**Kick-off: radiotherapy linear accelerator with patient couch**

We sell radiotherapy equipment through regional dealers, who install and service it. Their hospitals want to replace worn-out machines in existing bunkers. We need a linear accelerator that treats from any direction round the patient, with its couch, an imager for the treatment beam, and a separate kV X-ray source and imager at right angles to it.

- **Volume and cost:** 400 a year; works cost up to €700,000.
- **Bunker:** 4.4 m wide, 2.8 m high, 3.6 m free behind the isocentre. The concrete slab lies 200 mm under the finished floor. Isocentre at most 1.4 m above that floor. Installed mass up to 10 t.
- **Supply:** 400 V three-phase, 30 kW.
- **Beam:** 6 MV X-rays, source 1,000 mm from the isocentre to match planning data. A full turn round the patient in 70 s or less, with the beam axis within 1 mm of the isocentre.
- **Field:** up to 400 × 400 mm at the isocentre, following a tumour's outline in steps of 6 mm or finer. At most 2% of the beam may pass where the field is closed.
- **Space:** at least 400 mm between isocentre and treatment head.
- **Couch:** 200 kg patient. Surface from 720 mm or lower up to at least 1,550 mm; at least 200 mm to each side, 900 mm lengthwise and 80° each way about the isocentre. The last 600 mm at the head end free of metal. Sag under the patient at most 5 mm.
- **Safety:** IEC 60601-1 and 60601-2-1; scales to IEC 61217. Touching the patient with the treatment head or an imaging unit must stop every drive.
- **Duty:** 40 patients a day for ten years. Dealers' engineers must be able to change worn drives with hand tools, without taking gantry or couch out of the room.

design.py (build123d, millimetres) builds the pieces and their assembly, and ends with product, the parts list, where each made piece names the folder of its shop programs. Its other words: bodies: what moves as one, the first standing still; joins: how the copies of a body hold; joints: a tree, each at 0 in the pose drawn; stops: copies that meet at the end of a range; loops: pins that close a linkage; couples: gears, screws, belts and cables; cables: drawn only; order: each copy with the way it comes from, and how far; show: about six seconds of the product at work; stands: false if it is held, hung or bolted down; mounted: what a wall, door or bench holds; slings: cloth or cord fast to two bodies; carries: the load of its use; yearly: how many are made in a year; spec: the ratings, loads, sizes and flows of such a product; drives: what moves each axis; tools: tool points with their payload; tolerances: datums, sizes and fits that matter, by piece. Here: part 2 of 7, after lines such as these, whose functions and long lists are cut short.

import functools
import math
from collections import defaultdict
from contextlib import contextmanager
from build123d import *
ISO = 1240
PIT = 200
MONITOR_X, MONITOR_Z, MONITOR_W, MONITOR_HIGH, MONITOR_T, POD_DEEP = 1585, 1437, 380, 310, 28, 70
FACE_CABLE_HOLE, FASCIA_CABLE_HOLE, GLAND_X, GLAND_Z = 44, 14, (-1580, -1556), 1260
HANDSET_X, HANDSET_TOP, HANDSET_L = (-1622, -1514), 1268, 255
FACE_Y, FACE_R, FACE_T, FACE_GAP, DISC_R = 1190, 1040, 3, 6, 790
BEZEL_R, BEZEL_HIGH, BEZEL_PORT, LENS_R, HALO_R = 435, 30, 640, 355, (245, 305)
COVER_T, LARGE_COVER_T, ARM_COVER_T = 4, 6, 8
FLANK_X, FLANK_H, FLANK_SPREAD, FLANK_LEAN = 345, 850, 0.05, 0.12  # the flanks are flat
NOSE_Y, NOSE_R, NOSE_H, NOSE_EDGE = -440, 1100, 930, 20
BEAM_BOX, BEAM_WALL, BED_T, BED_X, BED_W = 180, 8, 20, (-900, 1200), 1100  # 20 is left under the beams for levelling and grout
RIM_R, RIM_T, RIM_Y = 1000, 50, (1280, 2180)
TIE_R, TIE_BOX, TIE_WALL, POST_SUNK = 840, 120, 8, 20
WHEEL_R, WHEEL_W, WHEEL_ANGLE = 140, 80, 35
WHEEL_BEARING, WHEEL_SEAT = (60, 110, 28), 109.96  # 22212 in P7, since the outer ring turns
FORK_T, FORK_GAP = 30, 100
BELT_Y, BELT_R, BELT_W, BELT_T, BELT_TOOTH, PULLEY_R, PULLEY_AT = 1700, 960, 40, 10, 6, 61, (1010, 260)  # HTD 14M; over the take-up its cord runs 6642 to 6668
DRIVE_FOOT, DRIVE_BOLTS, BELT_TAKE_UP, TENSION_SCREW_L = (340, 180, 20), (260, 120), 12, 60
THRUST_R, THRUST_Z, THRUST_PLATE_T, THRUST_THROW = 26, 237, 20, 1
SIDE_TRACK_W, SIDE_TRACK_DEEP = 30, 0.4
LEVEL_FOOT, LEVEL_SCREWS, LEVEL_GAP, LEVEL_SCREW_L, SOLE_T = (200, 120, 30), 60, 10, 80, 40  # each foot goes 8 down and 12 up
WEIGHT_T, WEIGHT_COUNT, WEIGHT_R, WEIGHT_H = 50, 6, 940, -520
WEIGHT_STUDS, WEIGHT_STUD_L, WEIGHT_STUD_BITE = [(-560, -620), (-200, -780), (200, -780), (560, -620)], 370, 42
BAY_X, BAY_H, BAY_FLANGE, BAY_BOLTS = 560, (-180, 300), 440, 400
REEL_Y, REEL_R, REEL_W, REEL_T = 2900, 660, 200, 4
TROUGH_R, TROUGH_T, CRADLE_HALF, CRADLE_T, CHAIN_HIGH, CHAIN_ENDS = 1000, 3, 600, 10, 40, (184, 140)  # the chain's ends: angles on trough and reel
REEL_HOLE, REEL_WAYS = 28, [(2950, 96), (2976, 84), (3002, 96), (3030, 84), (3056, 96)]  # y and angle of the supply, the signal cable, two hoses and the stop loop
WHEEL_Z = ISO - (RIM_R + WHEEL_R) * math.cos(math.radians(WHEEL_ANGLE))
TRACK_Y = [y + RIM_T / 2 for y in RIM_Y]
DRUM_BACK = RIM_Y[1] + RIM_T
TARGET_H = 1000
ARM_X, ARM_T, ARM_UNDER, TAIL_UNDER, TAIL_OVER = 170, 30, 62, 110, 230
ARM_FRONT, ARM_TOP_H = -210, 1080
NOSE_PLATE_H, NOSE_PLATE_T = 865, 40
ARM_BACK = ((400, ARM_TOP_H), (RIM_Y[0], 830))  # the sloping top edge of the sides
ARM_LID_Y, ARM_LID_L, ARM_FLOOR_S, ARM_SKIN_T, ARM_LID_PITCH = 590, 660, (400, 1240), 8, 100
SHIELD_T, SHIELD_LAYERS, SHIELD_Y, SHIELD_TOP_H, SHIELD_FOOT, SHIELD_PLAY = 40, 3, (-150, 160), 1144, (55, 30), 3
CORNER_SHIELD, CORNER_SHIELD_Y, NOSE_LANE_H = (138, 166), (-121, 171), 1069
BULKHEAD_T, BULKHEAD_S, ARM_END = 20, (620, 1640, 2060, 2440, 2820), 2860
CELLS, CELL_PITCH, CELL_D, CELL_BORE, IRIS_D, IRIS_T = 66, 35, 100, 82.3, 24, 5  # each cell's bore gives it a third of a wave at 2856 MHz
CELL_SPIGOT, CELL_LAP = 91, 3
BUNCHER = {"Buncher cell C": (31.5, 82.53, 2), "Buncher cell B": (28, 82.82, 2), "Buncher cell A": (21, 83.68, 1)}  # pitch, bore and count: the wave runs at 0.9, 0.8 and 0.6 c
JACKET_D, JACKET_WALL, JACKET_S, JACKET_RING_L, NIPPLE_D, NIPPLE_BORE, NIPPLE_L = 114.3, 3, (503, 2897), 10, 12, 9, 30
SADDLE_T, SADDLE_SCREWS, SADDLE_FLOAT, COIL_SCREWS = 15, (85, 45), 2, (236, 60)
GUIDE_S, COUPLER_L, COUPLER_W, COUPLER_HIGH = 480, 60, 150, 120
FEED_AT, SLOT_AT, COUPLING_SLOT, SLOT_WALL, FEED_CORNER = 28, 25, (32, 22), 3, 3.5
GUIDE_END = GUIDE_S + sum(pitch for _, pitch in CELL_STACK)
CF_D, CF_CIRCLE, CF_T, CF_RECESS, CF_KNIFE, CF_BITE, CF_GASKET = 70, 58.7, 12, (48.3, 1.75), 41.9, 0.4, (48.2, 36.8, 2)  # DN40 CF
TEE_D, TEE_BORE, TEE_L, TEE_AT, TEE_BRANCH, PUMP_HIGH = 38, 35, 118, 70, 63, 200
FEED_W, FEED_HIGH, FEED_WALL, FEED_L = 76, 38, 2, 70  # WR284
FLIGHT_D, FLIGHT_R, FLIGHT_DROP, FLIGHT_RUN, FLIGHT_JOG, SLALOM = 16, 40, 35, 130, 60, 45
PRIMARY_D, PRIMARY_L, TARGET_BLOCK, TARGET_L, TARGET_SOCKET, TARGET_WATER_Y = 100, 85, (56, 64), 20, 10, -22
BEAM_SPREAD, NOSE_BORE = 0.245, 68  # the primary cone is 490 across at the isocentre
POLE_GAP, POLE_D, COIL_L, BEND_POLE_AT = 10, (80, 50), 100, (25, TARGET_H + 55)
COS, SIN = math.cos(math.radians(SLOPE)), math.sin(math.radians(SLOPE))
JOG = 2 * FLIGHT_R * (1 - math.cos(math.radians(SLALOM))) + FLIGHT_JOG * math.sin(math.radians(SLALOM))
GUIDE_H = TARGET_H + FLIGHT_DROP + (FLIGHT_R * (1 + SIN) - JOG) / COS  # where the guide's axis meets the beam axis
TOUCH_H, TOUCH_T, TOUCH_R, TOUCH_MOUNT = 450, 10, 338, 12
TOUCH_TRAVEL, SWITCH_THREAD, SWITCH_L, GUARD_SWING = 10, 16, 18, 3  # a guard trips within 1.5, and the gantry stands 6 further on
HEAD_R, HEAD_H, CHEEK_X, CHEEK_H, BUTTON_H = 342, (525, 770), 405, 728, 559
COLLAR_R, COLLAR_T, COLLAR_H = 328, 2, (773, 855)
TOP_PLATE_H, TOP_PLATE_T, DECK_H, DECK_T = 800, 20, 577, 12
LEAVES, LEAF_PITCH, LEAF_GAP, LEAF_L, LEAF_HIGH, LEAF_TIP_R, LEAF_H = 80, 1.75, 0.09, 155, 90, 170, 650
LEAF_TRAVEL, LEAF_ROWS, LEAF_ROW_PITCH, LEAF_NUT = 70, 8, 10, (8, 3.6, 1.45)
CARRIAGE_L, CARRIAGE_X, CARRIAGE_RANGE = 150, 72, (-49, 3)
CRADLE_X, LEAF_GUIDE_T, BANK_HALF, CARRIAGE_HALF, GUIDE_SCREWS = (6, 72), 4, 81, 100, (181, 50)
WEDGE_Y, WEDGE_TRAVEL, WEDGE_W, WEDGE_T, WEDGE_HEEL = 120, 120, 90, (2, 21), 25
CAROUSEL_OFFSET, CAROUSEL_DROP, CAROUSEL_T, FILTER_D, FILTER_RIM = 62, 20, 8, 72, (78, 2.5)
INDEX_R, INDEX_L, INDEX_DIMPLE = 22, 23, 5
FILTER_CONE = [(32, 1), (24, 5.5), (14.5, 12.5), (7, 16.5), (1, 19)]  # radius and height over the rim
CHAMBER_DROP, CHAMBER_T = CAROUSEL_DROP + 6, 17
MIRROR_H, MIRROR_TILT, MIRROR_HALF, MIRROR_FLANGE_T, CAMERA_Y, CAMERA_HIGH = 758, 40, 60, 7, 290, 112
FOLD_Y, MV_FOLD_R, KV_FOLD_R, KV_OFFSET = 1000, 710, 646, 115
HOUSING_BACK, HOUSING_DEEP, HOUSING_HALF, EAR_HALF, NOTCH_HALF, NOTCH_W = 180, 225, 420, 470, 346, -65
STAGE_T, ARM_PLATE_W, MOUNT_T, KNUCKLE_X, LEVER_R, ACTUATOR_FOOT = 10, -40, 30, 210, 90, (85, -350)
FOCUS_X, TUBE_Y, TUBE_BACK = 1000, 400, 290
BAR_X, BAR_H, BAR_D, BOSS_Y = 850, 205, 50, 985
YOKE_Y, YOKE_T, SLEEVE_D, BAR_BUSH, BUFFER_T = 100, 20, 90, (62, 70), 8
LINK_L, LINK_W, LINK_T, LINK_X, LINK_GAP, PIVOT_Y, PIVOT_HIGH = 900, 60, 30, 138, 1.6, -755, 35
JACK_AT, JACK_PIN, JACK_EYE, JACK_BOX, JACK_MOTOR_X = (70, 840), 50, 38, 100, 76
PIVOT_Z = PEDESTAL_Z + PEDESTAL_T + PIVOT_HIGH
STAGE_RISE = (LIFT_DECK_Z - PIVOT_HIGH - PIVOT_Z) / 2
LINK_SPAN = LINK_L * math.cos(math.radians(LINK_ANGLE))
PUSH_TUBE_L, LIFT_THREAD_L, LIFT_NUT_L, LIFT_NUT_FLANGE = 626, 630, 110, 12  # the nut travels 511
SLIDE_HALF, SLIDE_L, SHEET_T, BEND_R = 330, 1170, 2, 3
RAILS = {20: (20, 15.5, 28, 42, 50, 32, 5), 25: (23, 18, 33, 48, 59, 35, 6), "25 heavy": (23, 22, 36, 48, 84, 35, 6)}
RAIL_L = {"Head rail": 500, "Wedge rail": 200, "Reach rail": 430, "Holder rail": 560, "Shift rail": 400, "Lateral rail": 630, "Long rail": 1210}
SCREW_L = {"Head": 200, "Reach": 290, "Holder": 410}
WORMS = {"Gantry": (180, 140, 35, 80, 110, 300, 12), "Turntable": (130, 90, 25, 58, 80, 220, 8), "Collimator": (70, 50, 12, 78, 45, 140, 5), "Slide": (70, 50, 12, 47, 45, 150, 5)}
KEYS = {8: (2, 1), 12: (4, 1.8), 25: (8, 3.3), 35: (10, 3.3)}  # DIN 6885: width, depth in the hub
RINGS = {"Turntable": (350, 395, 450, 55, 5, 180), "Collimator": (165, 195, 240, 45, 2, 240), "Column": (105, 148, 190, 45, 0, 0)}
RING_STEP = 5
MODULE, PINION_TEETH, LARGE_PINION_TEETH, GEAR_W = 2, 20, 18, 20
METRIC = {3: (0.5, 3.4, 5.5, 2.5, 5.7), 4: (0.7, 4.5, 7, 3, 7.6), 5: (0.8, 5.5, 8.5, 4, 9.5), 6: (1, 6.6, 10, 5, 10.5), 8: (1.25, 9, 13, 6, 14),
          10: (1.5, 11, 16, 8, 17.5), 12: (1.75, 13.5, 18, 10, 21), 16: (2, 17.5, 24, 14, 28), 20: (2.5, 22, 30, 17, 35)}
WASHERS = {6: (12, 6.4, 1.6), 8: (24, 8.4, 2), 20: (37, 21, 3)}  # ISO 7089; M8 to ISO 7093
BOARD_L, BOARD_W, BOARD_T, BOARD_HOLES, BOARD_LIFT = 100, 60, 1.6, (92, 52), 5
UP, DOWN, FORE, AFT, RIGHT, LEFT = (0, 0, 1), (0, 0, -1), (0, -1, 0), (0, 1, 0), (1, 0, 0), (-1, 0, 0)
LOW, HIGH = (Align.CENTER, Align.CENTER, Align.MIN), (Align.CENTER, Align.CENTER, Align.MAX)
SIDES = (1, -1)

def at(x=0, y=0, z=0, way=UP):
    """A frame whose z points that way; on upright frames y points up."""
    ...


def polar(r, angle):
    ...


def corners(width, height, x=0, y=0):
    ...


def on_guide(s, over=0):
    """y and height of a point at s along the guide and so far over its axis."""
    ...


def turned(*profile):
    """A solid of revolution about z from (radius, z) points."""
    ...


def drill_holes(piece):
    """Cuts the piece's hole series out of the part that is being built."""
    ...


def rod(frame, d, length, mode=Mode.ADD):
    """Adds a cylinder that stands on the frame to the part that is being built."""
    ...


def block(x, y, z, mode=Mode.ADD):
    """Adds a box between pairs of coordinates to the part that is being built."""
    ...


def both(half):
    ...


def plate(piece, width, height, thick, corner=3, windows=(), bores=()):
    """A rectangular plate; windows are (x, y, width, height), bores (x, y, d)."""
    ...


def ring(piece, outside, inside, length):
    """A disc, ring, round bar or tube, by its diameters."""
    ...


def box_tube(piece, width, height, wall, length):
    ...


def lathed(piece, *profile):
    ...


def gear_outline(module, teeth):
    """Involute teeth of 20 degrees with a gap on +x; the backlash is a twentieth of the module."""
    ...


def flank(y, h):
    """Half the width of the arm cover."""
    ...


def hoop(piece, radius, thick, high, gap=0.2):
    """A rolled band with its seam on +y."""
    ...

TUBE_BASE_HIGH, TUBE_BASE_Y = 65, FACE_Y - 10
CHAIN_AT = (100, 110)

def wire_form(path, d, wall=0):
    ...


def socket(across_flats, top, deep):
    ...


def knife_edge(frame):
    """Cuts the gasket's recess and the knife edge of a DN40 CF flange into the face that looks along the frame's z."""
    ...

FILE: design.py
def make_hose_nipple():
    r = NIPPLE_D / 2
    return lathed("Hose nipple", (NIPPLE_BORE / 2, -JACKET_WALL), (r - 0.05, -JACKET_WALL), (r - 0.05, 0), (r + 2, 0), (r + 2, 5), (r - 0.5, 5), (r - 0.5, NIPPLE_L - 8), (r + 0.5, NIPPLE_L - 8), (r - 0.5, NIPPLE_L), (NIPPLE_BORE / 2, NIPPLE_L))


def dowel_of(d, length):
    """ISO 8734, m6."""
    r, lead = d / 2 + 0.005, 0.15 * d
    return turned((0, 0), (r - lead / 3, 0), (r, lead), (r, length - lead), (r - lead / 3, length), (0, length))


def nut_of(across_flats, d, high):
    with BuildPart() as nut:
        with BuildSketch():
            RegularPolygon(across_flats / 2, 6, major_radius=False)
            Circle(d / 2, mode=Mode.SUBTRACT)
        extrude(amount=high)
    return nut.part


def make_cable_saddle():
    with BuildPart() as saddle:
        block(both(22), both(6), (0, 2))
        block(both(11), both(6), (0, 7))
        block(both(9), both(6), (0, 5), Mode.SUBTRACT)
        drill_holes("Cable saddle")
    return saddle.part


def make_earth_lug():
    return unit("Earth lug", [((-7, 14), both(7), (0, 2)), ((12, 26), both(4.5), (0, 9))])


def make_washer_m6():
    return ring("Washer M6", *WASHERS[6])


def make_washer_m8():
    return ring("Washer M8", *WASHERS[8])


def make_washer_m20():
    return ring("Washer M20", *WASHERS[20])


def make_detent_plunger():
    return lathed("Detent plunger", (0, 0), (4, 0), (4, 5), (8, 5), (8, 37), (0, 37))  # the pin is drawn pushed back and flat


def make_index_plunger():
    return lathed("Index plunger", (0, 0), (3, 0), (3, 0.5), (5, 0.5), (5, INDEX_L), (0, INDEX_L))  # the ball is drawn pushed back and flat


def bearing_race(r, width, play):
    """The rolling elements are drawn as one ridge on the inner ring"""
    return [(r + play, width / 2 - 6), (r + 6 + play, width / 2), (r + play, width / 2 + 6)]


def make_wheel_bearing_inner():
    bore, _, width = WHEEL_BEARING
    return lathed("Wheel bearing inner", (bore / 2, 0), (41, 0), *bearing_race(41, width, 0), (41, width), (bore / 2, width))


def make_wheel_bearing_outer():
    _, outside, width = WHEEL_BEARING
    r, edge = outside / 2, 1.5
    return lathed("Wheel bearing outer", (r, edge), (r - edge, 0), (41.05, 0), *bearing_race(41, width, 0.05), (41.05, width), (r - edge, width), (r, width - edge))


def make_thrust_roller_stud():
    """KRE52: the collar is eccentric, and turning it sets the roller against its track."""
    with BuildPart() as stud:
        add(turned((0, -40.4), (10, -40.4), (10, 0), (18, 0), (18, 2.9), (12, 2.9), (12, 22.7), (18, 22.7), (18, 25.6), (0, 25.6)))
        rod(at(THRUST_THROW, way=DOWN), 23.97, 18)
        socket(10, 25.6, 6)
    return stud.part


def make_thrust_roller_nut():
    return nut_of(30, 20, 10)


def make_nut_m20():
    return nut_of(30, 20, 18)


def make_weight_stud():
    return lathed("Weight stud", (0, 0), (9, 0), (10, 1), (10, WEIGHT_STUD_L - 1), (9, WEIGHT_STUD_L), (0, WEIGHT_STUD_L))


def make_thrust_roller_spacer():
    return ring("Thrust roller spacer", 40, 21, 8)


def make_thrust_roller():
    return lathed("Thrust roller", (12.03, 3), (18.2, 3), (18.2, 0.8), (THRUST_R, 0.8), (THRUST_R, 24.8), (18.2, 24.8), (18.2, 22.6), (12.03, 22.6))


def make_lift_roller():
    return ring("Lift roller", 47, 20, 14)


def fixed_ring(size):
    bore, race, _, high, _, _ = RINGS[size]
    return lathed(f"{size} inner ring", (bore, 0), (race, 0), *bearing_race(race, high, 0), (race, high - RING_STEP), (bore, high - RING_STEP))


def turning_ring(size):
    _, race, outer, high, module, teeth = RINGS[size]
    with BuildPart() as part:
        if teeth:
            extrude(Pos(0, 0, RING_STEP) * gear_outline(module, teeth), amount=high - RING_STEP, dir=UP)
        else:
            rod(at(z=RING_STEP), 2 * outer, high - RING_STEP)
        add(turned((0, 0), (race + 0.05, 0), *bearing_race(race, high, 0.05), (race + 0.05, high), (0, high)), mode=Mode.SUBTRACT)
        drill_holes(f"{size} outer ring")
    return part.part


def make_turntable_inner_ring():
    return fixed_ring("Turntable")


def make_turntable_outer_ring():
    return turning_ring("Turntable")


def make_collimator_inner_ring():
    return fixed_ring("Collimator")


def make_collimator_outer_ring():
    return turning_ring("Collimator")


def make_column_inner_ring():
    return fixed_ring("Column")


def make_column_outer_ring():
    return turning_ring("Column")


def rail_form(size, length, play=0):
    w, h = RAILS[size][0] / 2 + play, RAILS[size][1]
    half = [(w, 0), (w, 0.45 * h), (w - 2.7, 0.62 * h), (w, 0.8 * h), (w, h + play)]
    with BuildPart() as form:
        with BuildSketch(Plane.YZ):
            Polygon(*half, *((-y, z) for y, z in half[::-1]), align=None)
        extrude(amount=length / 2, both=True)
    return form.part


def rail(piece, size):
    with BuildPart() as part:
        add(rail_form(size, RAIL_L[piece]))
        drill_holes(piece)
    return part.part


def rail_block(piece, size):
    _, _, high, width, length, _, _ = RAILS[size]
    with BuildPart() as part:
        block(both(length / 2 - 10), both(width / 2), (6, high))
        block(both(length / 2), both(width / 2 - 1), (6, high - 1))  # end caps with wipers
        add(rail_form(size, length, 0.05), mode=Mode.SUBTRACT)
        drill_holes(piece)
    return part.part


def make_head_rail():
    return rail("Head rail", 20)


def make_wedge_rail():
    return rail("Wedge rail", 20)


def make_reach_rail():
    return rail("Reach rail", 20)


def make_holder_rail():
    return rail("Holder rail", 20)


def make_shift_rail():
    return rail("Shift rail", 20)


def make_lateral_rail():
    return rail("Lateral rail", 25)


def make_long_rail():
    return rail("Long rail", "25 heavy")


def make_rail_block():
    return rail_block("Rail block", 20)


def make_couch_rail_block():
    return rail_block("Couch rail block", 25)


def make_long_rail_block():
    return rail_block("Long rail block", "25 heavy")


SCREW_AXIS = RAILS[20][2] / 2


def make_screw_servo():
    with BuildPart() as servo:
        block((-24, 0), (-15, 45), (0, 27))  # thrust bearings and gear stage
        block((-40, -24), (-15, 45), (0, 6))
        rod(at(0, 30, SCREW_AXIS, RIGHT), 25, 65)
        rod(at(65, 30, SCREW_AXIS, RIGHT), 22, 22)  # brake and encoder
        block((-32, -24), (8, 22), (12, 22))  # socket
        rod(at(0, 0, SCREW_AXIS, LEFT), 8.06, 20, Mode.SUBTRACT)
        rod(at(-8, 0, SCREW_AXIS, LEFT), 14.1, 6.1, Mode.SUBTRACT)
        drill_holes("Screw servo")
    return servo.part


def ball_screw(length):
    with BuildPart() as screw:
        rod(at(0.1, 0, SCREW_AXIS, RIGHT), 10, length)
        rod(at(0.1, 0, SCREW_AXIS, LEFT), 8, 20)
        rod(at(-8.05, 0, SCREW_AXIS, LEFT), 14, 6)
    return screw.part


def make_head_ball_screw():
    return ball_screw(SCREW_L["Head"])


def make_reach_ball_screw():
    return ball_screw(SCREW_L["Reach"])


def make_holder_ball_screw():
    return ball_screw(SCREW_L["Holder"])


def make_ball_nut():
    with BuildPart() as nut:
        block(both(15), both(12), (3, 2 * SCREW_AXIS))
        rod(at(-15, 0, SCREW_AXIS, RIGHT), 10.06, 30, Mode.SUBTRACT)
        drill_holes("Ball nut")
    return nut.part


def worm_case(size):
    side, deep, shaft, _, motor, length, _ = WORMS[size]
    with BuildPart() as case:
        with BuildSketch():
            RectangleRounded(side, side, side / 10)
        extrude(amount=-deep)
        end = at(side / 2 - 10, 0.15 * side, -deep / 2, RIGHT)
        rod(end, motor, 0.65 * length + 10)
        rod(end, 0.9 * motor, 0.85 * length + 10)  # spring brake
        rod(end, 0.7 * motor, length + 10)  # encoder
        rod(end, 0.3 * motor, length + 22)  # socket
        rod(at(way=DOWN), shaft + 0.06, 0.8 * deep, Mode.SUBTRACT)
        rod(at(z=-0.35 * deep + 0.05, way=DOWN), side / 2 + 1, 0.3 * deep + 0.1, Mode.SUBTRACT)
        drill_holes(f"{size} gearmotor")
    return case.part


def worm_shaft(size):
    side, deep, d, length, *_ = WORMS[size]
    end = (d - 0.03) / 2  # pinion or pulley slips on, with key and retaining compound
    with BuildPart() as shaft:
        add(turned((0, 1 - 0.8 * deep), (end, 1 - 0.8 * deep), (end, length - 0.6), (d / 2 - 0.6, length), (0, length)))
        rod(at(z=-0.35 * deep, way=DOWN), side / 2, 0.3 * deep)  # worm wheel
        if size == "Collimator":
            rod(at(z=0.5), 16, length - GEAR_W - 0.5)  # stepped up where it overhangs
        block((0, d / 2 + KEYS[d][1] - 0.3), both(KEYS[d][0] / 2), (length - 1.4 * d, length - 3))  # key
    return shaft.part


def make_gantry_gearmotor():
    return worm_case("Gantry")


def make_gantry_drive_shaft():
    return worm_shaft("Gantry")


def make_turntable_gearmotor():
    return worm_case("Turntable")


def make_turntable_drive_shaft():
    return worm_shaft("Turntable")


def make_collimator_gearmotor():
    return worm_case("Collimator")


def make_collimator_drive_shaft():
    return worm_shaft("Collimator")


def make_slide_gearmotor():
    return worm_case("Slide")


def make_slide_drive_shaft():
    return worm_shaft("Slide")


def make_belt_pulley():
    d = WORMS["Gantry"][2]
    with BuildPart() as pulley:
        add(turned((d / 2, -4), (PULLEY_R + 9, -4), (PULLEY_R + 9, -1), (PULLEY_R, -1), (PULLEY_R, BELT_W + 1), (PULLEY_R + 9, BELT_W + 1), (PULLEY_R + 9, BELT_W + 4), (d / 2, BELT_W + 4)))
        block((0, d / 2 + KEYS[d][1]), both(KEYS[d][0] / 2), both(100), Mode.SUBTRACT)
    return pulley.part


def make_drum_belt():
    """It rides on the tips of its teeth on the smooth ring; on the pulley they lie in the grooves and are not drawn"""
    x, h = PULLEY_AT[0], PULLEY_AT[1] - ISO
    toward, spread = math.degrees(math.atan2(h, x)), math.degrees(math.acos((BELT_R - PULLEY_R) / math.hypot(x, h)))
    with BuildPart() as belt:
        for grow, back, mode in ((BELT_T, BELT_T - BELT_TOOTH, Mode.ADD), (0, 0, Mode.SUBTRACT)):
            large = [polar(BELT_R + grow, toward + turn) for turn in (spread, 180, -spread)]
            small = [Vector(x, h) + polar(PULLEY_R + back, toward + turn) for turn in (-spread, 0, spread)]
            with BuildSketch():
                with BuildLine():
                    ThreePointArc(*large)
                    Line(large[2], small[0])
                    ThreePointArc(*small)
                    Line(small[2], large[0])
                make_face()
            extrude(amount=BELT_W, mode=mode)
    return belt.part


LEVER_TIP = polar(LEVER_R, 45)
ACTUATOR_L = math.dist(LEVER_TIP, ACTUATOR_FOOT)


def actuator_eye(z):
    rod(at(-9.5, 0, z, RIGHT), 32, 19)
    rod(at(-11, 0, z, RIGHT), 16.02, 22, Mode.SUBTRACT)


def make_fold_actuator():
    with BuildPart() as case:
        block(both(9), both(12), (0, 30))
        block((-26, 85), both(26), (26, 70))  # gearbox
        rod(at(z=70), 42, 180)
        rod(at(56, 0, 70), 48, 110)  # motor
        rod(at(z=75), 18.1, 180, Mode.SUBTRACT)
        actuator_eye(0)
    return case.part


def make_fold_actuator_rod():
    with BuildPart() as part:
        rod(at(z=-205), 18, 195)
        actuator_eye(0)
    return part.part


JACK_FOOT = (PIVOT_Y - JACK_AT[0] / LINK_L * LINK_SPAN, PIVOT_Z + JACK_AT[0] / LINK_L * STAGE_RISE)
JACK_TIP = (PIVOT_Y - JACK_AT[1] / LINK_L * LINK_SPAN, PIVOT_Z + (1 + JACK_AT[1] / LINK_L) * STAGE_RISE)
JACK_L = math.dist(JACK_FOOT, JACK_TIP)


def make_lift_gearmotor():
    with BuildPart() as case:
        block(both(30), both(30), (0, 45))
        rod(at(-30, way=RIGHT), 2 * JACK_EYE, 60)
        block((-42, JACK_MOTOR_X + 39.5), both(40), (40, JACK_BOX))
        rod(at(JACK_MOTOR_X, 0, JACK_BOX), 78, 160)
        rod(at(JACK_MOTOR_X, 0, JACK_BOX), 70, 205)  # spring brake
        rod(at(JACK_MOTOR_X, 0, JACK_BOX), 56, 235)  # encoder
        rod(at(-30, way=RIGHT), JACK_PIN + 0.06, 60, Mode.SUBTRACT)
        add(turned((0, 49.9), (32.1, 49.9), (32.1, 80.1), (20.03, 80.1), (20.03, JACK_BOX), (0, JACK_BOX)), mode=Mode.SUBTRACT)
    return case.part


def make_lift_gearmotor_hub():
    with BuildPart() as hub:
        add(turned((12.5, 50), (32, 50), (32, 80), (20, 80), (20, JACK_BOX), (12.5, JACK_BOX)))
        block((0, 12.5 + KEYS[25][1]), both(KEYS[25][0] / 2), (50, JACK_BOX), Mode.SUBTRACT)
    return hub.part


def make_lift_screw():
    end = JACK_BOX + LIFT_THREAD_L
    with BuildPart() as screw:
        add(turned((0, 52), (12.5, 52), (12.5, JACK_BOX), (16, JACK_BOX), (16, end), (20, end), (20, end + 8), (0, end + 8)))  # with its end collar
        block((0, 12.2 + KEYS[25][1]), both(KEYS[25][0] / 2), (55, 95))
    return screw.part


def make_lift_nut():
    end = LIFT_NUT_L - LIFT_NUT_FLANGE
    return lathed("Lift nut", (16.03, -LIFT_NUT_FLANGE), (35, -LIFT_NUT_FLANGE), (35, 0), (25, 0), (25, 37), (23.5, 38), (23.5, end), (16.03, end))


def make_leaf_motor():
    """A key in its tail screws it in; its spindle runs out of the nut, so that it is changed alone."""
    with BuildPart() as motor:
        add(turned((0, -45), (4, -45), (4, 0), (2.5, 0), (2.5, 6), (0.5, 6), (0.5, 20 + LEAF_TRAVEL), (0, 21 + LEAF_TRAVEL)))
        socket(3, -42, 3)
    return motor.part


def make_motor_plate_spacer():
    return ring("Motor plate spacer", 14, METRIC[5][1], CARRIAGE_L - CRADLE_X[1] - LEAF_GUIDE_T)


def make_leaf_nut():
    with BuildPart() as nut:
        Box(*LEAF_NUT[::-1], align=LOW)
        rod(at(), 1.05, LEAF_NUT[0], Mode.SUBTRACT)
    return nut.part


def make_leaf_socket_block():
    return unit("Leaf socket block", [(both(CARRIAGE_HALF), both(LEAF_HIGH / 2), (45, 50)), *(((side * BANK_HALF, side * CARRIAGE_HALF), both(12), (0, 45)) for side in SIDES)])


def make_carousel_gearmotor():
    with BuildPart() as case:
        block(both(28), both(11), (-4, 0))
        rod(at(way=DOWN), 21.8, 90)
        add(turned((0, 0), (4.03, 0), (4.03, -8), (8.1, -8), (8.1, -14), (0, -14)), mode=Mode.SUBTRACT)
        drill_holes("Carousel gearmotor")
    return case.part


def make_carousel_shaft():
    end = NOSE_PLATE_T + CAROUSEL_DROP
    with BuildPart() as shaft:
        add(turned((0, end), (3.6, end), (3.985, end - 0.4), (3.985, -8.05), (8, -8.05), (8, -13.95), (0, -13.95)))
        block((0, 4 + KEYS[8][1] - 0.2), both(KEYS[8][0] / 2), (end - 9, end - 1))  # key
    return shaft.part


def unit(piece, blocks=(), rods=(), hollows=()):
    """The outside of a bought unit, from boxes and cylinders."""
    with BuildPart() as part:
        for sizes in blocks:
            block(*sizes)
        for sizes in rods:
            rod(*sizes)
        for sizes in hollows:
            rod(*sizes, Mode.SUBTRACT)
        drill_holes(piece)
    return part.part


def bay_unit(piece, deep, blocks=(), rods=()):
    return unit(piece, [(both(BAY_FLANGE / 2), both(BAY_FLANGE / 2), (0, 10)), (both(175), both(215), (10, deep)), *blocks], rods)


COUPLER_Y, COUPLER_H = on_guide(GUIDE_END + FEED_AT)
TANK_DEEP, ISOLATOR_L = 400, 290
FEED_END = COUPLER_HIGH / 2 + FEED_L


def make_modulator():
    return bay_unit("Modulator", TANK_DEEP, rods=[(at(x, 140, TANK_DEEP), 50, 60) for x in (-110, 0, 110)])


def make_pulse_transformer():
    return bay_unit("Pulse transformer", TANK_DEEP)

def make_control_rack():
    return bay_unit("Control rack", 330, [((x - 14, x + 14), both(190), (330, 336)) for x in range(-140, 141, 40)])


GENERATOR_AT, GENERATOR_FLANGE, GENERATOR_DEEP = (330, -580), 300, 400


def make_kv_generator():
    return unit("kV generator", [(both(GENERATOR_FLANGE / 2), both(GENERATOR_FLANGE / 2), (0, 10)), (both(115), both(145), (10, GENERATOR_DEEP))])


def make_thyratron():
    return unit("Thyratron", rods=[(at(), 184, 6), (at(), 100, 250), (at(z=110), 145, 24), (at(z=165), 140, 8), (at(z=225), 140, 8), (at(), 70, 300), (at(z=295), 105, 35)])


def make_magnetron():
    z, x = COUPLER_Y - DRUM_BACK - TANK_DEEP, BAY_X - FEED_END - ISOLATOR_L
    return unit("Magnetron", [(both(100), both(130), (0, 12)), (both(70), (70, 105), (12, z + 80)), (both(70), (-105, -70), (12, z + 80))],
                [(at(0, -70, z, AFT), 130, 140), (at(0, 0, z, RIGHT), 80, x), (at(x, 0, z, LEFT), 140, 10), (at(0, 0, z), 45, 150)])


def make_isolator():
    """Its two corrugated necks let the guide be aimed, and grow as it warms, while the magnetron stands fast."""
    folds = [(at(z=start + 7 * k), 96, 3) for start in (19, ISOLATOR_L - 43) for k in range(4)]
    return unit("Isolator", [(both(34), both(62), (50, ISOLATOR_L - 50))], [(at(), 140, 12), (at(), 85, ISOLATOR_L), (at(z=ISOLATOR_L - 12), 140, 12), *folds])


def flanged(piece, *rods):
    """A vacuum unit on a DN40 CF flange."""
    with BuildPart() as part:
        add(unit(piece, rods=[(at(), CF_D, CF_T), *rods], hollows=[(at(), TEE_BORE - 1, 60)]))
        knife_edge(at(way=DOWN))
    return part.part


def make_electron_gun():
    return flanged("Electron gun", (at(), TEE_D, 190), *((at(z=z), 46, 8) for z in range(70, 170, 20)))


def make_ion_pump():
    return flanged("Ion pump", (at(), TEE_D, 115), (at(z=115), 90, 70), (at(), 20, PUMP_HIGH))


LOAD_HIGH = 125


def make_water_load():
    return unit("Water load", [(both(FEED_W / 2 + 3), both(FEED_HIGH / 2 + 3), (0, LOAD_HIGH))], [(at(), 140, 12)])


COIL_EARS, COIL_BORE = (both(130), both(45), (0, 15)), JACKET_D + 6


def make_focus_coil():
    return unit("Focus coil", [COIL_EARS], [(at(), 190, 300)], [(at(), COIL_BORE, 300)])


def make_steering_coil():
    return unit("Steering coil", [COIL_EARS, (both(75), both(70), (0, 80))], hollows=[(at(), COIL_BORE, 80)])


def make_bend_coil():
    return ring("Bend coil", 130, POLE_D[0] + 0.2, COIL_L)


def make_slalom_coil():
    return ring("Slalom coil", 84, POLE_D[1] + 0.2, COIL_L)


def make_ion_chamber():
    arm = (CHAMBER_DROP + 1, CHAMBER_DROP + CHAMBER_T - 1)
    return unit("Ion chamber", [(both(30), (-90, 0), arm), (both(30), (-90, -60), (0, arm[0]))], [(at(z=CHAMBER_DROP), 90, CHAMBER_T)])


def make_field_mirror():
    """Its film spans the largest field, between the wedge's way and the leaf guides. Film and frame are drawn as one plate"""
    middle, slope = TOP_PLATE_H - MIRROR_H, math.tan(math.radians(MIRROR_TILT))
    top, low = (middle - MIRROR_FLANGE_T) / slope, (-58.5, middle + 58.5 * slope)
    with BuildPart() as mirror_frame:
        with BuildSketch(Plane.YZ):
            Polygon((48, 0), (90, 0), (90, MIRROR_FLANGE_T), (top, MIRROR_FLANGE_T), low, (low[0], low[1] - 2), (top, MIRROR_FLANGE_T - 2), (48, MIRROR_FLANGE_T - 2), align=None)
        extrude(amount=MIRROR_HALF, both=True)
        drill_holes("Field mirror")
    return mirror_frame.part


def make_leaf_camera():
    """Lens and field lamp lie where the mirror images the target: on the reflected beam axis."""
    pupil = Pos(0, -CAMERA_Y, TOP_PLATE_H - MIRROR_H) * Rot(-2 * MIRROR_TILT, 0, 0) * Pos(0, 0, TARGET_H - MIRROR_H)
    return unit("Leaf camera", [(both(40), both(25), (0, 5)), (both(22), both(25), (5, CAMERA_HIGH))], [(pupil, 32, 40)])


def make_touch_switch():
    r, collar = SWITCH_THREAD / 2, TOUCH_MOUNT - TOUCH_TRAVEL
    with BuildPart() as case:
        add(nut_of(24, 10.06, collar))
        add(turned((0, -SWITCH_L), (r, -SWITCH_L), (r, 0), (5.03, 0), (5.03, -4), (6.05, -4), (6.05, -6 - TOUCH_TRAVEL), (0, -6 - TOUCH_TRAVEL)))
    return case.part


def make_touch_plunger():
    return lathed("Touch plunger", (0, -6), (6, -6), (6, -4), (5, -4), (5, TOUCH_MOUNT), (0, TOUCH_MOUNT))


WOBBLE_AT, WOBBLE_SOCKET = 12, (26, 40)


def make_guard_switch():
    with BuildPart() as case:
        add(turned((0, -14), (5, -14), (5, 0), (12, 0), (12, WOBBLE_AT + 6), (0, WOBBLE_AT + 6)))
        with Locations((0, 0, WOBBLE_AT)):
            Sphere(9.04, mode=Mode.SUBTRACT)
    return case.part


def make_guard_switch_stem():
    with BuildPart() as stem:
        with Locations((0, 0, WOBBLE_AT)):
            Sphere(9)
        rod(at(z=WOBBLE_AT), 12, WOBBLE_SOCKET[1] - WOBBLE_AT)
        rod(at(z=WOBBLE_SOCKET[0]), 8.1, 20, Mode.SUBTRACT)
    return stem.part


def make_junction_box():
    return unit("Junction box", [(both(40), both(15), (0, 3)), (both(26), both(15), (3, 24))])


def make_head_button():
    return unit("Head button", rods=[(at(HEAD_R - 3, way=RIGHT), 50, 9), (at(HEAD_R, way=RIGHT), 26, 12)], hollows=[(at(z=-50), 2 * HEAD_R, 100)])


def make_drum_sensor():
    return unit("Drum sensor", [(both(45), both(20), (0, 8)), (both(15), both(15), (8, 180)), (both(25), both(20), (180, ISO - RIM_R - BED_T))])


CABINET_TOP = 1100


def make_terminal_cabinet():
    return unit("Terminal cabinet", [(both(200), both(300), (-PIT, CABINET_TOP)), ((-206, -200), both(280), (120, 1080)), ((-226, -206), (220, 240), (550, 670))])


def make_cooling_unit():
    return unit("Cooling unit", [(both(180), both(300), (-PIT, 40)), (both(90), (100, 260), (40, 520))], [(at(0, -130, 40), 170, 330), (at(0, -130, 120, AFT), 45, 240)])


def make_detector():
    return unit("Detector", [(both(270), both(250), (0, 6)), (both(240), both(250), (6, 45))])


def snap_shank(length, wall):
    """For a panel hole of 16 (IEC 60947-5-1), with its catch behind the wall."""
    return (0, -length), (7.9, -length), (7.9, -wall - 4), (8.5, -wall - 0.6), (8.5, -wall - 0.3), (7.9, -wall - 0.3), (7.9, 0)


def grommet(piece, hole, bore):
    return lathed(piece, (bore / 2, -6), (hole / 2, -6), (hole / 2 + 0.3, -4), (hole / 2 + 0.3, 0), (hole / 2 + 3, 0), (hole / 2 + 2, 2), (bore / 2, 2))


def make_face_grommet():
    return grommet("Face grommet", FACE_CABLE_HOLE, 36)


def make_reel_grommet():
    return grommet("Reel grommet", REEL_HOLE, 23)


def make_fascia_grommet():
    return grommet("Fascia grommet", FASCIA_CABLE_HOLE, 9)


def make_ready_lamp():
    return lathed("Ready lamp", *snap_shank(30, LARGE_COVER_T), (11, 0), (9, 4), (0, 5))


def make_x_ray_tube():
    socket = (at(BAR_X + CHAIN_AT[0] - FOCUS_X, CHAIN_AT[1], 10), 50, YOKE_Y - 10)
    return unit("X-ray tube", [(both(50), both(90), (0, YOKE_Y))], [(at(0, -215, YOKE_Y, AFT), 165, 430), (at(0, 0, YOKE_Y, LEFT), 150, 105), socket])


def make_tube_handle():
    return lathed("Tube handle", (0, 0), (28, 0), (28, 6), (22, 12), (0, 14))


def make_monitor():
    with BuildPart() as case:
        add(plate("Monitor", MONITOR_W, MONITOR_HIGH, MONITOR_T, 5))
        block(both(MONITOR_W / 2 - 8), both(MONITOR_HIGH / 2 - 8), (MONITOR_T - 4, MONITOR_T), Mode.SUBTRACT)
    return case.part


def make_monitor_screen():
    return plate("Monitor screen", MONITOR_W - 19, MONITOR_HIGH - 19, 3, 0)


def make_handset():
    with BuildPart() as case:
        with BuildSketch() as outline:
            Polygon((-24, -HANDSET_L), (24, -HANDSET_L), (34, -100), (34, 0), (-34, 0), (-34, -100), align=None)
            fillet(outline.vertices(), 16)
        extrude(amount=28)
        fillet(case.faces().sort_by(Axis.Z)[-1].edges(), 5)
        block(both(15.3), (-18, -12), (0, 22), Mode.SUBTRACT)  # it hangs by this pocket
    return case.part


def make_handset_keys():
    return unit("Handset keys", [(both(23), (-98, -12), (0, 2)), (both(4), (-200, -98), (0, 1)), (both(14), (-228, -180), (0, 2))], [(at(0, -138), 42, 5), *((at(x, y), 12, 4) for x, y in corners(22, 44, 0, -55))])


def make_couch_thumbwheel():
    return lathed("Couch thumbwheel", *snap_shank(20, COVER_T), (17, 0), (15, 18), (0, 20))


def make_stop_button():
    return lathed("Stop button", *snap_shank(30, COVER_T), (11, 0), (11, 8), (16, 8), (14, 18), (0, 20))


def make_couch_socket():
    return lathed("Couch socket", (0, -10), (10, -10), (10, 0), (18, 0), (18, 30), (14, 36), (0, 36))


def make_blanking_cap():
    return lathed("Blanking cap", *snap_shank(8, SHEET_T), (13, 0), (12, 2), (0, 3))


def make_socket_nut():
    return nut_of(26, 20, 4)


def make_light_ring():
    return ring("Light ring", sum(HALO_R) + 12, sum(HALO_R) - 12, 4)


def make_lens_spacer():
    return ring("Lens spacer", 14, METRIC[6][1], BEZEL_HIGH - LARGE_COVER_T + 2 * FACE_T)


def make_board_spacer():
    return ring("Board spacer", 6, METRIC[3][1], BOARD_LIFT)


def make_cover_spacer():
    return ring("Cover spacer", 14, METRIC[6][1], 24)


def make_monitor_spacer():
    return ring("Monitor spacer", 12, METRIC[4][1], POD_DEEP - COVER_T)


# ======== Base and wheels
def shaped(piece, points, thick, corner=0, bores=(), windows=()):
    """A plate cut to a polygon with round corners; bores are (x, y, d), windows (x, y, width, height)."""
    with BuildPart() as part:
        with BuildSketch() as outline:
            Polygon(*points, align=None)
            if corner:
                fillet(outline.vertices(), corner)
            for x, y, d in bores:
                with Locations((x, y)):
                    Circle(d / 2, mode=Mode.SUBTRACT)
            for x, y, w, h in windows:
                with Locations((x, y)):
                    RectangleRounded(w, h, min(w, h) / 8, mode=Mode.SUBTRACT)
        extrude(amount=thick, dir=UP)
        drill_holes(piece)
    return part.part


def mirrored(*half):
    """An outline from its right half, listed from the bottom up."""
    return [*half, *((-x, y) for x, y in half[::-1])]


BED_L, TRACK_SPAN = BED_X[1] - BED_X[0], RIM_Y[1] - RIM_Y[0]


def make_base_beam():
    return box_tube("Base beam", BEAM_BOX, BEAM_BOX, BEAM_WALL, BED_L)


def make_base_plate():
    return plate("Base plate", BED_L, BED_W, BED_T, 20, windows=[(-200, 0, 1100, 520)])


def make_wheel_fork():
    return shaped("Wheel fork", mirrored((160, BED_T - WHEEL_Z), (70, 25), (30, 65)), FORK_T)


def make_support_wheel():
    seat, deep = WHEEL_SEAT / 2, WHEEL_BEARING[2] + 2
    shoulder = [(seat, deep - 1), (seat - 0.2, deep - 1), (seat - 1, deep), (seat - 6, deep)]  # the grinding stops short of the eased corner
    return lathed("Support wheel", (seat + 1, 0), (WHEEL_R - 2, 0), (WHEEL_R, 2), (WHEEL_R, WHEEL_W - 2), (WHEEL_R - 2, WHEEL_W), (seat + 1, WHEEL_W), (seat, WHEEL_W - 1),
                  *((r, WHEEL_W - z) for r, z in shoulder), *shoulder[::-1], (seat, 1))


def make_wheel_axle():
    r, length = WHEEL_BEARING[0] / 2 - 0.02, FORK_GAP + 2 * FORK_T
    return lathed("Wheel axle", (0, -length), (r - 1, -length), (r, 1 - length), (r, 0), (55, 0), (55, 11), (54, 12), (0, 12))


def make_wheel_spacer():
    return ring("Wheel spacer", 76, WHEEL_BEARING[0] + 0.2, (FORK_GAP - WHEEL_W) / 2 + 1.8)


def make_thrust_pedestal():
    return plate("Thrust pedestal", 180, THRUST_Z - THRUST_PLATE_T - BED_T, 50, 0)


def make_thrust_plate():
    return plate("Thrust plate", 120, 180, THRUST_PLATE_T, 5)


def make_levelling_foot():
    return plate("Levelling foot", *LEVEL_FOOT, 0)


def make_sole_plate():
    """Two M20 anchors of the building hold it to the slab."""
    return plate("Sole plate", LEVEL_FOOT[0], TRACK_SPAN - BEAM_BOX - 20, SOLE_T, 5)


def make_pit_tie():
    return plate("Pit tie", 120, TRACK_Y[0] - BEAM_BOX / 2 - PIT_EDGE, 30, 0)


def make_chain_trough():
    return hoop("Chain trough", TROUGH_R + TROUGH_T, TROUGH_T, REEL_W + 2 * REEL_T, gap=180)


def make_trough_cradle():
    with BuildPart() as cradle:
        with BuildSketch():
            Polygon(*mirrored((CRADLE_HALF - 150, CRADLE_T - PIT - ISO), (CRADLE_HALF, -900), (CRADLE_HALF, -700)), align=None)
            Circle(TROUGH_R + TROUGH_T, mode=Mode.SUBTRACT)
            with Locations((0, 30 - ISO)):
                RectangleRounded(760, 260, 40, mode=Mode.SUBTRACT)
        extrude(amount=CRADLE_T, dir=UP)
    return cradle.part


def make_trough_foot():
    return plate("Trough foot", 80, REEL_W + 120, CRADLE_T, 5, bores=[(0, y, 14) for y in both(REEL_W / 2 + 35)])


def make_chain_bracket():
    with BuildPart() as bracket:
        block(both(REEL_W / 2 - 4), both(15), (0, CHAIN_HIGH))
        block(both(68), both(15), (6, CHAIN_HIGH - 6), Mode.SUBTRACT)
        drill_holes("Chain bracket")
    return bracket.part


def make_drive_bracket():
    return shaped("Drive bracket", mirrored((160, BED_T + DRIVE_FOOT[2] - PULLEY_AT[1]), (100, 100)), FORK_T, bores=[(0, 0, 60)])


def make_drive_foot():
    """Slides on its slots to tension the belt."""
    with BuildPart() as foot:
        with BuildSketch():
            RectangleRounded(*DRIVE_FOOT[:2], 10)
            with Locations(*corners(*DRIVE_BOLTS)):
                SlotCenterToCenter(2 * BELT_TAKE_UP, METRIC[16][1], mode=Mode.SUBTRACT)
        extrude(amount=DRIVE_FOOT[2])
    return foot.part


def make_tension_block():
    return plate("Tension block", 25, 60, 30, 0)


# ======== Drum and beam arm
ARM_WINDOW = 2 * (ARM_X + ARM_T) + 10


def rim(piece, window_h, bores):
    with BuildPart() as part:
        with BuildSketch():
            Circle(RIM_R)
            with Locations((0, window_h)):
                RectangleRounded(ARM_WINDOW, 420, 8, mode=Mode.SUBTRACT)
            for x, h, d in bores:
                with Locations((x, h)):
                    Circle(d / 2, mode=Mode.SUBTRACT)
        extrude(amount=RIM_T)
        drill_holes(piece)
    return part.part


def make_front_rim():
    return rim("Front rim", 550, [(0, 0, 540), (0, -550, 340), *((side * x, h, d) for side in SIDES for x, h, d in ((510, 0, 320), (440, -440, 320), (490, 420, 220)))])


def make_rear_rim(tracks=True):
    """Its two side tracks, for the thrust rollers, are ground on the welded drum in one setting with both rims."""
    with BuildPart() as part:
        add(rim("Rear rim", 175, [(0, -290, 380), *((x, h, 380) for x in both(BAY_X) for h in BAY_H)]))
        for z in (0, RIM_T - SIDE_TRACK_DEEP) * tracks:
            add(Pos(0, 0, z) * ring("", 2 * RIM_R + 2, 2 * (RIM_R - SIDE_TRACK_W), SIDE_TRACK_DEEP), mode=Mode.SUBTRACT)
    return part.part


def make_drum_tie():
    return box_tube("Drum tie", TIE_BOX, TIE_BOX, TIE_WALL, TRACK_SPAN - RIM_T)


def make_belt_ring():
    with BuildPart() as part:
        with BuildSketch():
            Circle(BELT_R)
            Circle(BELT_R - 42, mode=Mode.SUBTRACT)
            with PolarLocations(TIE_R + TIE_BOX / 2 + 15, 6, 30):
                Rectangle(30, 80)  # pads on the ties
        extrude(amount=RIM_T)
    return part.part


def segment(piece, radius, chord_y, thick):
    with BuildPart() as part:
        with BuildSketch() as outline:
            Circle(radius)
            split(bisect_by=Plane.XZ.offset(-chord_y))
            fillet(outline.vertices().group_by(Axis.Y)[-1], 15)
        extrude(amount=thick)
        drill_holes(piece)
    return part.part


def make_counterweight():
    return segment("Counterweight", WEIGHT_R, WEIGHT_H, WEIGHT_T)


def make_arm_side():
    seat = NOSE_PLATE_H + NOSE_PLATE_T
    outline = [(ARM_FRONT, seat), (300, seat), on_guide(390, -ARM_UNDER), on_guide(1340, -ARM_UNDER), on_guide(1420, -TAIL_UNDER), on_guide(ARM_END, -TAIL_UNDER),
               on_guide(ARM_END, TAIL_OVER), on_guide((RIM_Y[0] - TAIL_OVER * SIN) / COS, TAIL_OVER), *ARM_BACK[::-1], (ARM_FRONT, ARM_TOP_H)]
    return shaped("Arm side", outline, ARM_T, bores=[(*on_guide(s, 60), 130) for s in (1850, 2700)])


def make_arm_floor():
    """Floor and lid close the arm into a box, which carries the head when the gantry lies on its side. Two cross walls and a steering coil dip into the window."""
    length = ARM_FLOOR_S[1] - ARM_FLOOR_S[0]
    start, end = GUIDE_S - 25, BULKHEAD_S[0] + BULKHEAD_T + 25
    return plate("Arm floor", 2 * ARM_X + 20, length, ARM_SKIN_T, windows=[(0, (start + end - sum(ARM_FLOOR_S)) / 2, 170, end - start)])


def make_arm_lid():
    return plate("Arm lid", 2 * (ARM_X + ARM_T), ARM_LID_L, ARM_SKIN_T)


def make_arm_flange():
    return plate("Arm flange", 120, 500, ARM_T, 0)


def make_arm_cleat():
    return plate("Arm cleat", 70, 280, 70, 0)


def make_nose_plate():
    outline = mirrored((200, -310), (280, -230), (280, 260), (ARM_X + 1, 260), (ARM_X + 1, 182))
    return shaped("Nose plate", outline, NOSE_PLATE_T, bores=[(0, 0, NOSE_BORE), (100, 70, 50)])


def forked(piece, high, gap, bores=()):
    """A cross wall of the arm, open upward so that the finished guide is lowered into it."""
    with BuildPart() as wall:
        add(shaped(piece, mirrored((45, -gap / 2 - 18), (80, -ARM_UNDER), (ARM_X, -ARM_UNDER), (ARM_X, high)), BULKHEAD_T, bores=bores))
        with BuildSketch():
            with Locations((0, high / 2)):
                SlotCenterToCenter(high, gap, rotation=90)
        extrude(amount=BULKHEAD_T, mode=Mode.SUBTRACT)
    return wall.part


def make_bulkhead():
    return forked("Bulkhead", 170, JACKET_D + 8, [(x, 115, 60) for x in both(120)])


def make_guide_anchor():
    return forked("Guide anchor", COUPLER_HIGH / 2, CELL_D + 6)


def make_guide_saddle():
    """One of a pair. They float on their screws, are closed on the jacket once the guide is aimed, and let it slide as it warms."""
    with BuildPart() as saddle:
        with BuildSketch():
            with Locations((1, 0)):
                RectangleRounded(SADDLE_SCREWS[0] + 20, 140, 3, align=(Align.MIN, Align.CENTER))
            Circle(JACKET_D / 2 + 0.02, mode=Mode.SUBTRACT)
        extrude(amount=SADDLE_T)
        drill_holes("Guide saddle")
    return saddle.part


def make_side_shield():
    return plate("Side shield", 440, 150, 70, 10)


def make_front_shield():
    return plate("Front shield", 2 * (ARM_X + ARM_T) + 20, 115, 50, 10)


def along_flight(y, over):
    """A point so far above the flight tube's last straight."""
    return y, GUIDE_H + (JOG + over - y * SIN) / COS


def make_top_shield():
    """One layer of the hood that stands before the target and reaches over the bend magnet, between its coils."""
    seat, (front, back), (toe, high) = NOSE_PLATE_H + NOSE_PLATE_T, SHIELD_Y, SHIELD_FOOT
    (y, h), r, over, inside = BEND_POLE_AT, POLE_D[0] / 2 + SHIELD_PLAY, FLIGHT_D / 2 + SHIELD_PLAY, -CAROUSEL_OFFSET - 16
    outline = [(front - toe, seat), (inside, seat), (inside, TARGET_H + 13), (y - r, TARGET_H + 13), (y - r, h + 18), (y - 18, h + r), (y + 18, h + r), along_flight(y + r, over),
               along_flight(back, over), (back, SHIELD_TOP_H), (front + 40, SHIELD_TOP_H), (front, SHIELD_TOP_H - 24), (front, seat + high), (front - toe, seat + high)]
    return shaped("Top shield", outline, SHIELD_T, 3)


def make_rear_shield():
    """One layer of the block behind the target, under the flight tube. The slit between it and the hood doesn't look at the target."""
    seat, front, under = NOSE_PLATE_H + NOSE_PLATE_T, PRIMARY_D / 2 + SHIELD_PLAY, -FLIGHT_D / 2 - SHIELD_PLAY
    neck = BEND_POLE_AT[0] + POLE_D[0] / 2 + SHIELD_PLAY
    outline = [(front, seat), (SHIELD_Y[1], seat), along_flight(SHIELD_Y[1], under), along_flight(neck, under), (neck, TARGET_H + 35), (front, TARGET_H + 20)]
    return shaped("Rear shield", outline, SHIELD_T, 3)


def make_corner_shield():
    return plate("Corner shield", *CORNER_SHIELD, SHIELD_T, 5)


def make_reel_stay():
    return ring("Reel stay", 40, 0, REEL_Y - DRUM_BACK)


def make_reel_flange():
    return ring("Reel flange", 2 * REEL_R + 100, 2 * REEL_R - 130, REEL_T)


def make_reel_band():
    return hoop("Reel band", REEL_R, REEL_T, REEL_W)


def make_face_post():
    return ring("Face post", 20, 0, RIM_Y[0] + POST_SUNK - FACE_Y)


def make_imager_post():
    return ring("Imager post", 40, 0, RIM_Y[0] - FOLD_Y - HOUSING_BACK)


def make_tube_base_post():
    return ring("Tube base post", 20, 0, RIM_Y[0] + POST_SUNK - TUBE_BASE_Y + TUBE_BASE_HIGH - COVER_T)


FLANK_POSTS = {"Front cover post": (300, 930), "Middle cover post": (650, 840), "Rear cover post": (1000, 750)}
NOSE_POST = (140, 985)


def post_seat(piece, side=1):
    """Where a cover post's screw sits on the arm or nose cover, the post's length, and the mitre of its foot."""
    if piece in FLANK_POSTS:
        y, h = FLANK_POSTS[piece]
        point, normal = Vector(side * flank(y, h), y, h), Vector(side, -FLANK_SPREAD, FLANK_LEAN).normalized()
        square, foot = Vector(side, 0, 0), ARM_X + ARM_T
    else:
        x, h = side * NOSE_POST[0], NOSE_POST[1] - NOSE_H
        normal = Vector(x, -math.sqrt(NOSE_R ** 2 - x * x - h * h), h) / NOSE_R
        point, square, foot = Vector(0, NOSE_Y + NOSE_R, NOSE_H) + normal * NOSE_R, Vector(FORE), 50 - ARM_FRONT
    lean = normal.dot(square)
    return Location(Plane(point, square - normal * lean, normal)), (point.dot(square) - foot) / lean - ARM_COVER_T - 0.1, math.degrees(math.acos(lean))


def cover_post(piece):
    _, length, mitre = post_seat(piece)
    with BuildPart() as post:
        rod(at(way=DOWN), 20, length + 10)
        split(bisect_by=Plane(Pos(0, 0, -length) * Rot(0, mitre, 0)))
        drill_holes(piece)
    return post.part


def make_front_cover_post():
    return cover_post("Front cover post")


def make_middle_cover_post():
    return cover_post("Middle cover post")


def make_rear_cover_post():
    return cover_post("Rear cover post")


def make_nose_post():
    return cover_post("Nose post")


# ======== Beam line
def cell(piece, pitch, bore):
    """0.01 on the bore is 0.35 MHz; what turning leaves is tuned out by dimpling the wall after brazing."""
    lap = CELL_SPIGOT / 2
    return lathed(piece, (IRIS_D / 2, -CELL_LAP), (lap - 0.4, -CELL_LAP), (lap, 0.4 - CELL_LAP), (lap, 0), (CELL_D / 2, 0), (CELL_D / 2, pitch), (lap + 0.04, pitch),
                  (lap + 0.04, pitch - CELL_LAP), (bore / 2, pitch - CELL_LAP), (bore / 2, IRIS_T - CELL_LAP), (IRIS_D / 2, IRIS_T - CELL_LAP))


def make_guide_cell():
    return cell("Guide cell", CELL_PITCH, CELL_BORE)


def make_buncher_cell_a():
    return cell("Buncher cell A", *BUNCHER["Buncher cell A"][:2])


def make_buncher_cell_b():
    return cell("Buncher cell B", *BUNCHER["Buncher cell B"][:2])


def make_buncher_cell_c():
    return cell("Buncher cell C", *BUNCHER["Buncher cell C"][:2])


def make_iris_disc():
    """Parts the input coupler's cavity from the first cell, and centres the two."""
    return ring("Iris disc", CELL_SPIGOT, IRIS_D, 2 * CELL_LAP)


def make_water_jacket():
    return ring("Water jacket", JACKET_D, JACKET_D - 2 * JACKET_WALL, JACKET_S[1] - JACKET_S[0])


def make_jacket_ring():
    return ring("Jacket ring", JACKET_D - 2 * JACKET_WALL - 0.2, CELL_D + 0.2, JACKET_RING_L)


def coupler_block(piece):
    """The WR284 opening comes in on +y and ends on a thin wall, in which a slot couples it to the cavity."""
    with BuildPart() as coupler:
        Box(COUPLER_W, COUPLER_HIGH, COUPLER_L, align=HIGH)
        rod(at(way=DOWN), CELL_SPIGOT + 0.08, CELL_LAP, Mode.SUBTRACT)
        rod(at(way=DOWN), CELL_BORE, CELL_LAP + CELL_PITCH, Mode.SUBTRACT)
        rod(at(z=-COUPLER_L), TEE_D + 0.1, CELL_LAP, Mode.SUBTRACT)
        with BuildSketch(Plane(at(0, COUPLER_HIGH / 2, -FEED_AT, FORE))):
            RectangleRounded(FEED_W - 2 * FEED_WALL, FEED_HIGH - 2 * FEED_WALL, FEED_CORNER)
        extrude(amount=(COUPLER_HIGH - CELL_BORE) / 2 - SLOT_WALL, mode=Mode.SUBTRACT)
        with BuildSketch(Plane(at(0, COUPLER_HIGH / 2, -SLOT_AT, FORE))):
            RectangleRounded(*COUPLING_SLOT, FEED_CORNER)
        extrude(amount=COUPLER_HIGH / 2, mode=Mode.SUBTRACT)
        drill_holes(piece)
    return coupler.part


def make_guide_nose():
    """The output coupler, which leads what is left of the wave to the water load."""
    return coupler_block("Guide nose")


def make_input_coupler():
    return coupler_block("Input coupler")


def make_feed_guide():
    with BuildPart() as feed:
        with BuildSketch():
            Rectangle(FEED_W, FEED_HIGH)
            Rectangle(FEED_W - 2 * FEED_WALL, FEED_HIGH - 2 * FEED_WALL, mode=Mode.SUBTRACT)
        extrude(amount=FEED_L)
    return feed.part


def make_feed_collar():
    """The socket that the feed guide is brazed into, on the coupler."""
    with BuildPart() as collar:
        with BuildSketch():
            RectangleRounded(FEED_W + 18, FEED_HIGH + 18, 5)
            Rectangle(FEED_W + 0.2, FEED_HIGH + 0.2, mode=Mode.SUBTRACT)
        extrude(amount=4 * FEED_WALL)
    return collar.part


def make_feed_flange():
    with BuildPart() as flange:
        with BuildSketch():
            Circle(70)
            Rectangle(FEED_W + 0.2, FEED_HIGH + 0.2, mode=Mode.SUBTRACT)
        extrude(amount=CF_T)
        drill_holes("Feed flange")
    return flange.part


def slalom_corners():
    """s and height over the guide's axis of the two 45 degree bends."""
    lead = FLIGHT_R * math.tan(math.radians(SLALOM / 2))
    s = FLIGHT_R * COS - (TARGET_H + FLIGHT_DROP - GUIDE_H) * SIN + FLIGHT_RUN + lead
    return (s, JOG), (s + JOG / math.tan(math.radians(SLALOM)), 0)


def flight_path():
    points = [on_guide(GUIDE_S - COUPLER_L - TEE_L - CF_RECESS[1]), *(on_guide(*corner) for corner in slalom_corners()[::-1]), (0, GUIDE_H + JOG / COS), (0, TARGET_H)]
    return FilletPolyline(*((0, y, h - TARGET_H) for y, h in points), radius=FLIGHT_R)


def make_flight_tube():
    return wire_form(flight_path(), FLIGHT_D, 2)


def make_flight_flange():
    with BuildPart() as flange:
        add(ring("Flight flange", CF_D, FLIGHT_D + 0.1, CF_T))
        knife_edge(at(way=DOWN))
    return flange.part


TARGET_PORTS = [at(side * TARGET_BLOCK[0] / 2, TARGET_WATER_Y, TARGET_L / 2, way) for side, way in zip(SIDES, (RIGHT, LEFT))]


def make_target():
    """After the furnace, a hose nipple is silver-soldered into each end of its water way."""
    with BuildPart() as target:
        Box(*TARGET_BLOCK, TARGET_L, align=LOW)
        rod(at(z=TARGET_L, way=DOWN), FLIGHT_D + 0.1, TARGET_SOCKET, Mode.SUBTRACT)
        for port in TARGET_PORTS:
            rod(port * Pos(0, 0, -JACKET_WALL), NIPPLE_D, JACKET_WALL, Mode.SUBTRACT)
        drill_holes("Target")
    return target.part


def make_primary_collimator():
    drop = TARGET_H - NOSE_PLATE_H - NOSE_PLATE_T
    return lathed("Primary collimator", (BEAM_SPREAD * drop, 0), (PRIMARY_D / 2, 0), (PRIMARY_D / 2, PRIMARY_L), (9, PRIMARY_L), (9, round(drop - 9 / BEAM_SPREAD)))


def make_bend_pole():
    return ring("Bend pole", POLE_D[0], 0, ARM_X - POLE_GAP)


def make_slalom_pole():
    return ring("Slalom pole", POLE_D[1], 0, ARM_X - POLE_GAP)


def make_filter_carousel(keyway=True):
    with BuildPart() as disc:
        Cylinder(CAROUSEL_OFFSET + FILTER_RIM[0] / 2 + 1, CAROUSEL_T, align=LOW)
        drill_holes("Filter carousel")
        if keyway:
            block((0, 4 + KEYS[8][1]), both(KEYS[8][0] / 2), (0, CAROUSEL_T), Mode.SUBTRACT)
    return disc.part

def make_flattening_filter():
    """For 6 MV: 13.5 more steel on the axis than on the ray to 160, where the raw beam has fallen to 0.58."""
    rim, r = FILTER_RIM[0] / 2, FILTER_D / 2 - 0.2
    return lathed("Flattening filter", (0, -FILTER_RIM[1]), (rim, -FILTER_RIM[1]), (rim, 0), (r, 0), (r, FILTER_CONE[0][1]), *FILTER_CONE, (0, FILTER_CONE[-1][1]))


# ======== Collimator head
def make_head_top_plate():
    with BuildPart() as top:
        with BuildSketch():
            Circle(COLLAR_R - COLLAR_T - 0.4)
            Circle(56, mode=Mode.SUBTRACT)
            with Locations((85, -110)):
                Circle(18, mode=Mode.SUBTRACT)  # cable way
        extrude(amount=TOP_PLATE_T)
        drill_holes("Head top plate")
    return top.part


def make_head_pillar():
    return ring("Head pillar", 36, 0, TOP_PLATE_H - DECK_H - DECK_T)


def make_head_deck():
    with BuildPart() as deck:
        with BuildSketch():
            Circle(HEAD_R - COVER_T)
            RectangleRounded(200, 200, 15, mode=Mode.SUBTRACT)
            with PolarLocations(250, 2):
                Circle(15, mode=Mode.SUBTRACT)  # cable ways
        extrude(amount=DECK_T)
        drill_holes("Head deck")
    return deck.part


def make_head_face_post():
    return ring("Head face post", 25, 0, DECK_H - TOUCH_H - TOUCH_T - TOUCH_MOUNT - COVER_T)


def make_head_shield():
    return segment("Head shield", 315, -132, 70)


def make_wedge_carrier():
    """A fork, whose prongs pass on either side of the mirror."""
    root, gap = WEDGE_W / 2 + 5, MIRROR_HALF + 2
    half = [(root, gap), (-25, gap), (-25, 110), (root + WEDGE_HEEL + 5, 110)]
    return shaped("Wedge carrier", [*half[::-1], *((x, -y) for x, y in half)], 6, 3)


def make_wedge_filter():
    """It hangs by its heel, and its thin end passes over the mirror's upper edge."""
    half, back = WEDGE_W / 2, WING_Z[0] - 1
    outline = [(half + 5, 0), (half + WEDGE_HEEL, 0), (half + WEDGE_HEEL, back), (-half, back), (-half, back - WEDGE_T[0]), (half, back - WEDGE_T[1])]
    return shaped("Wedge filter", outline, WEDGE_W)
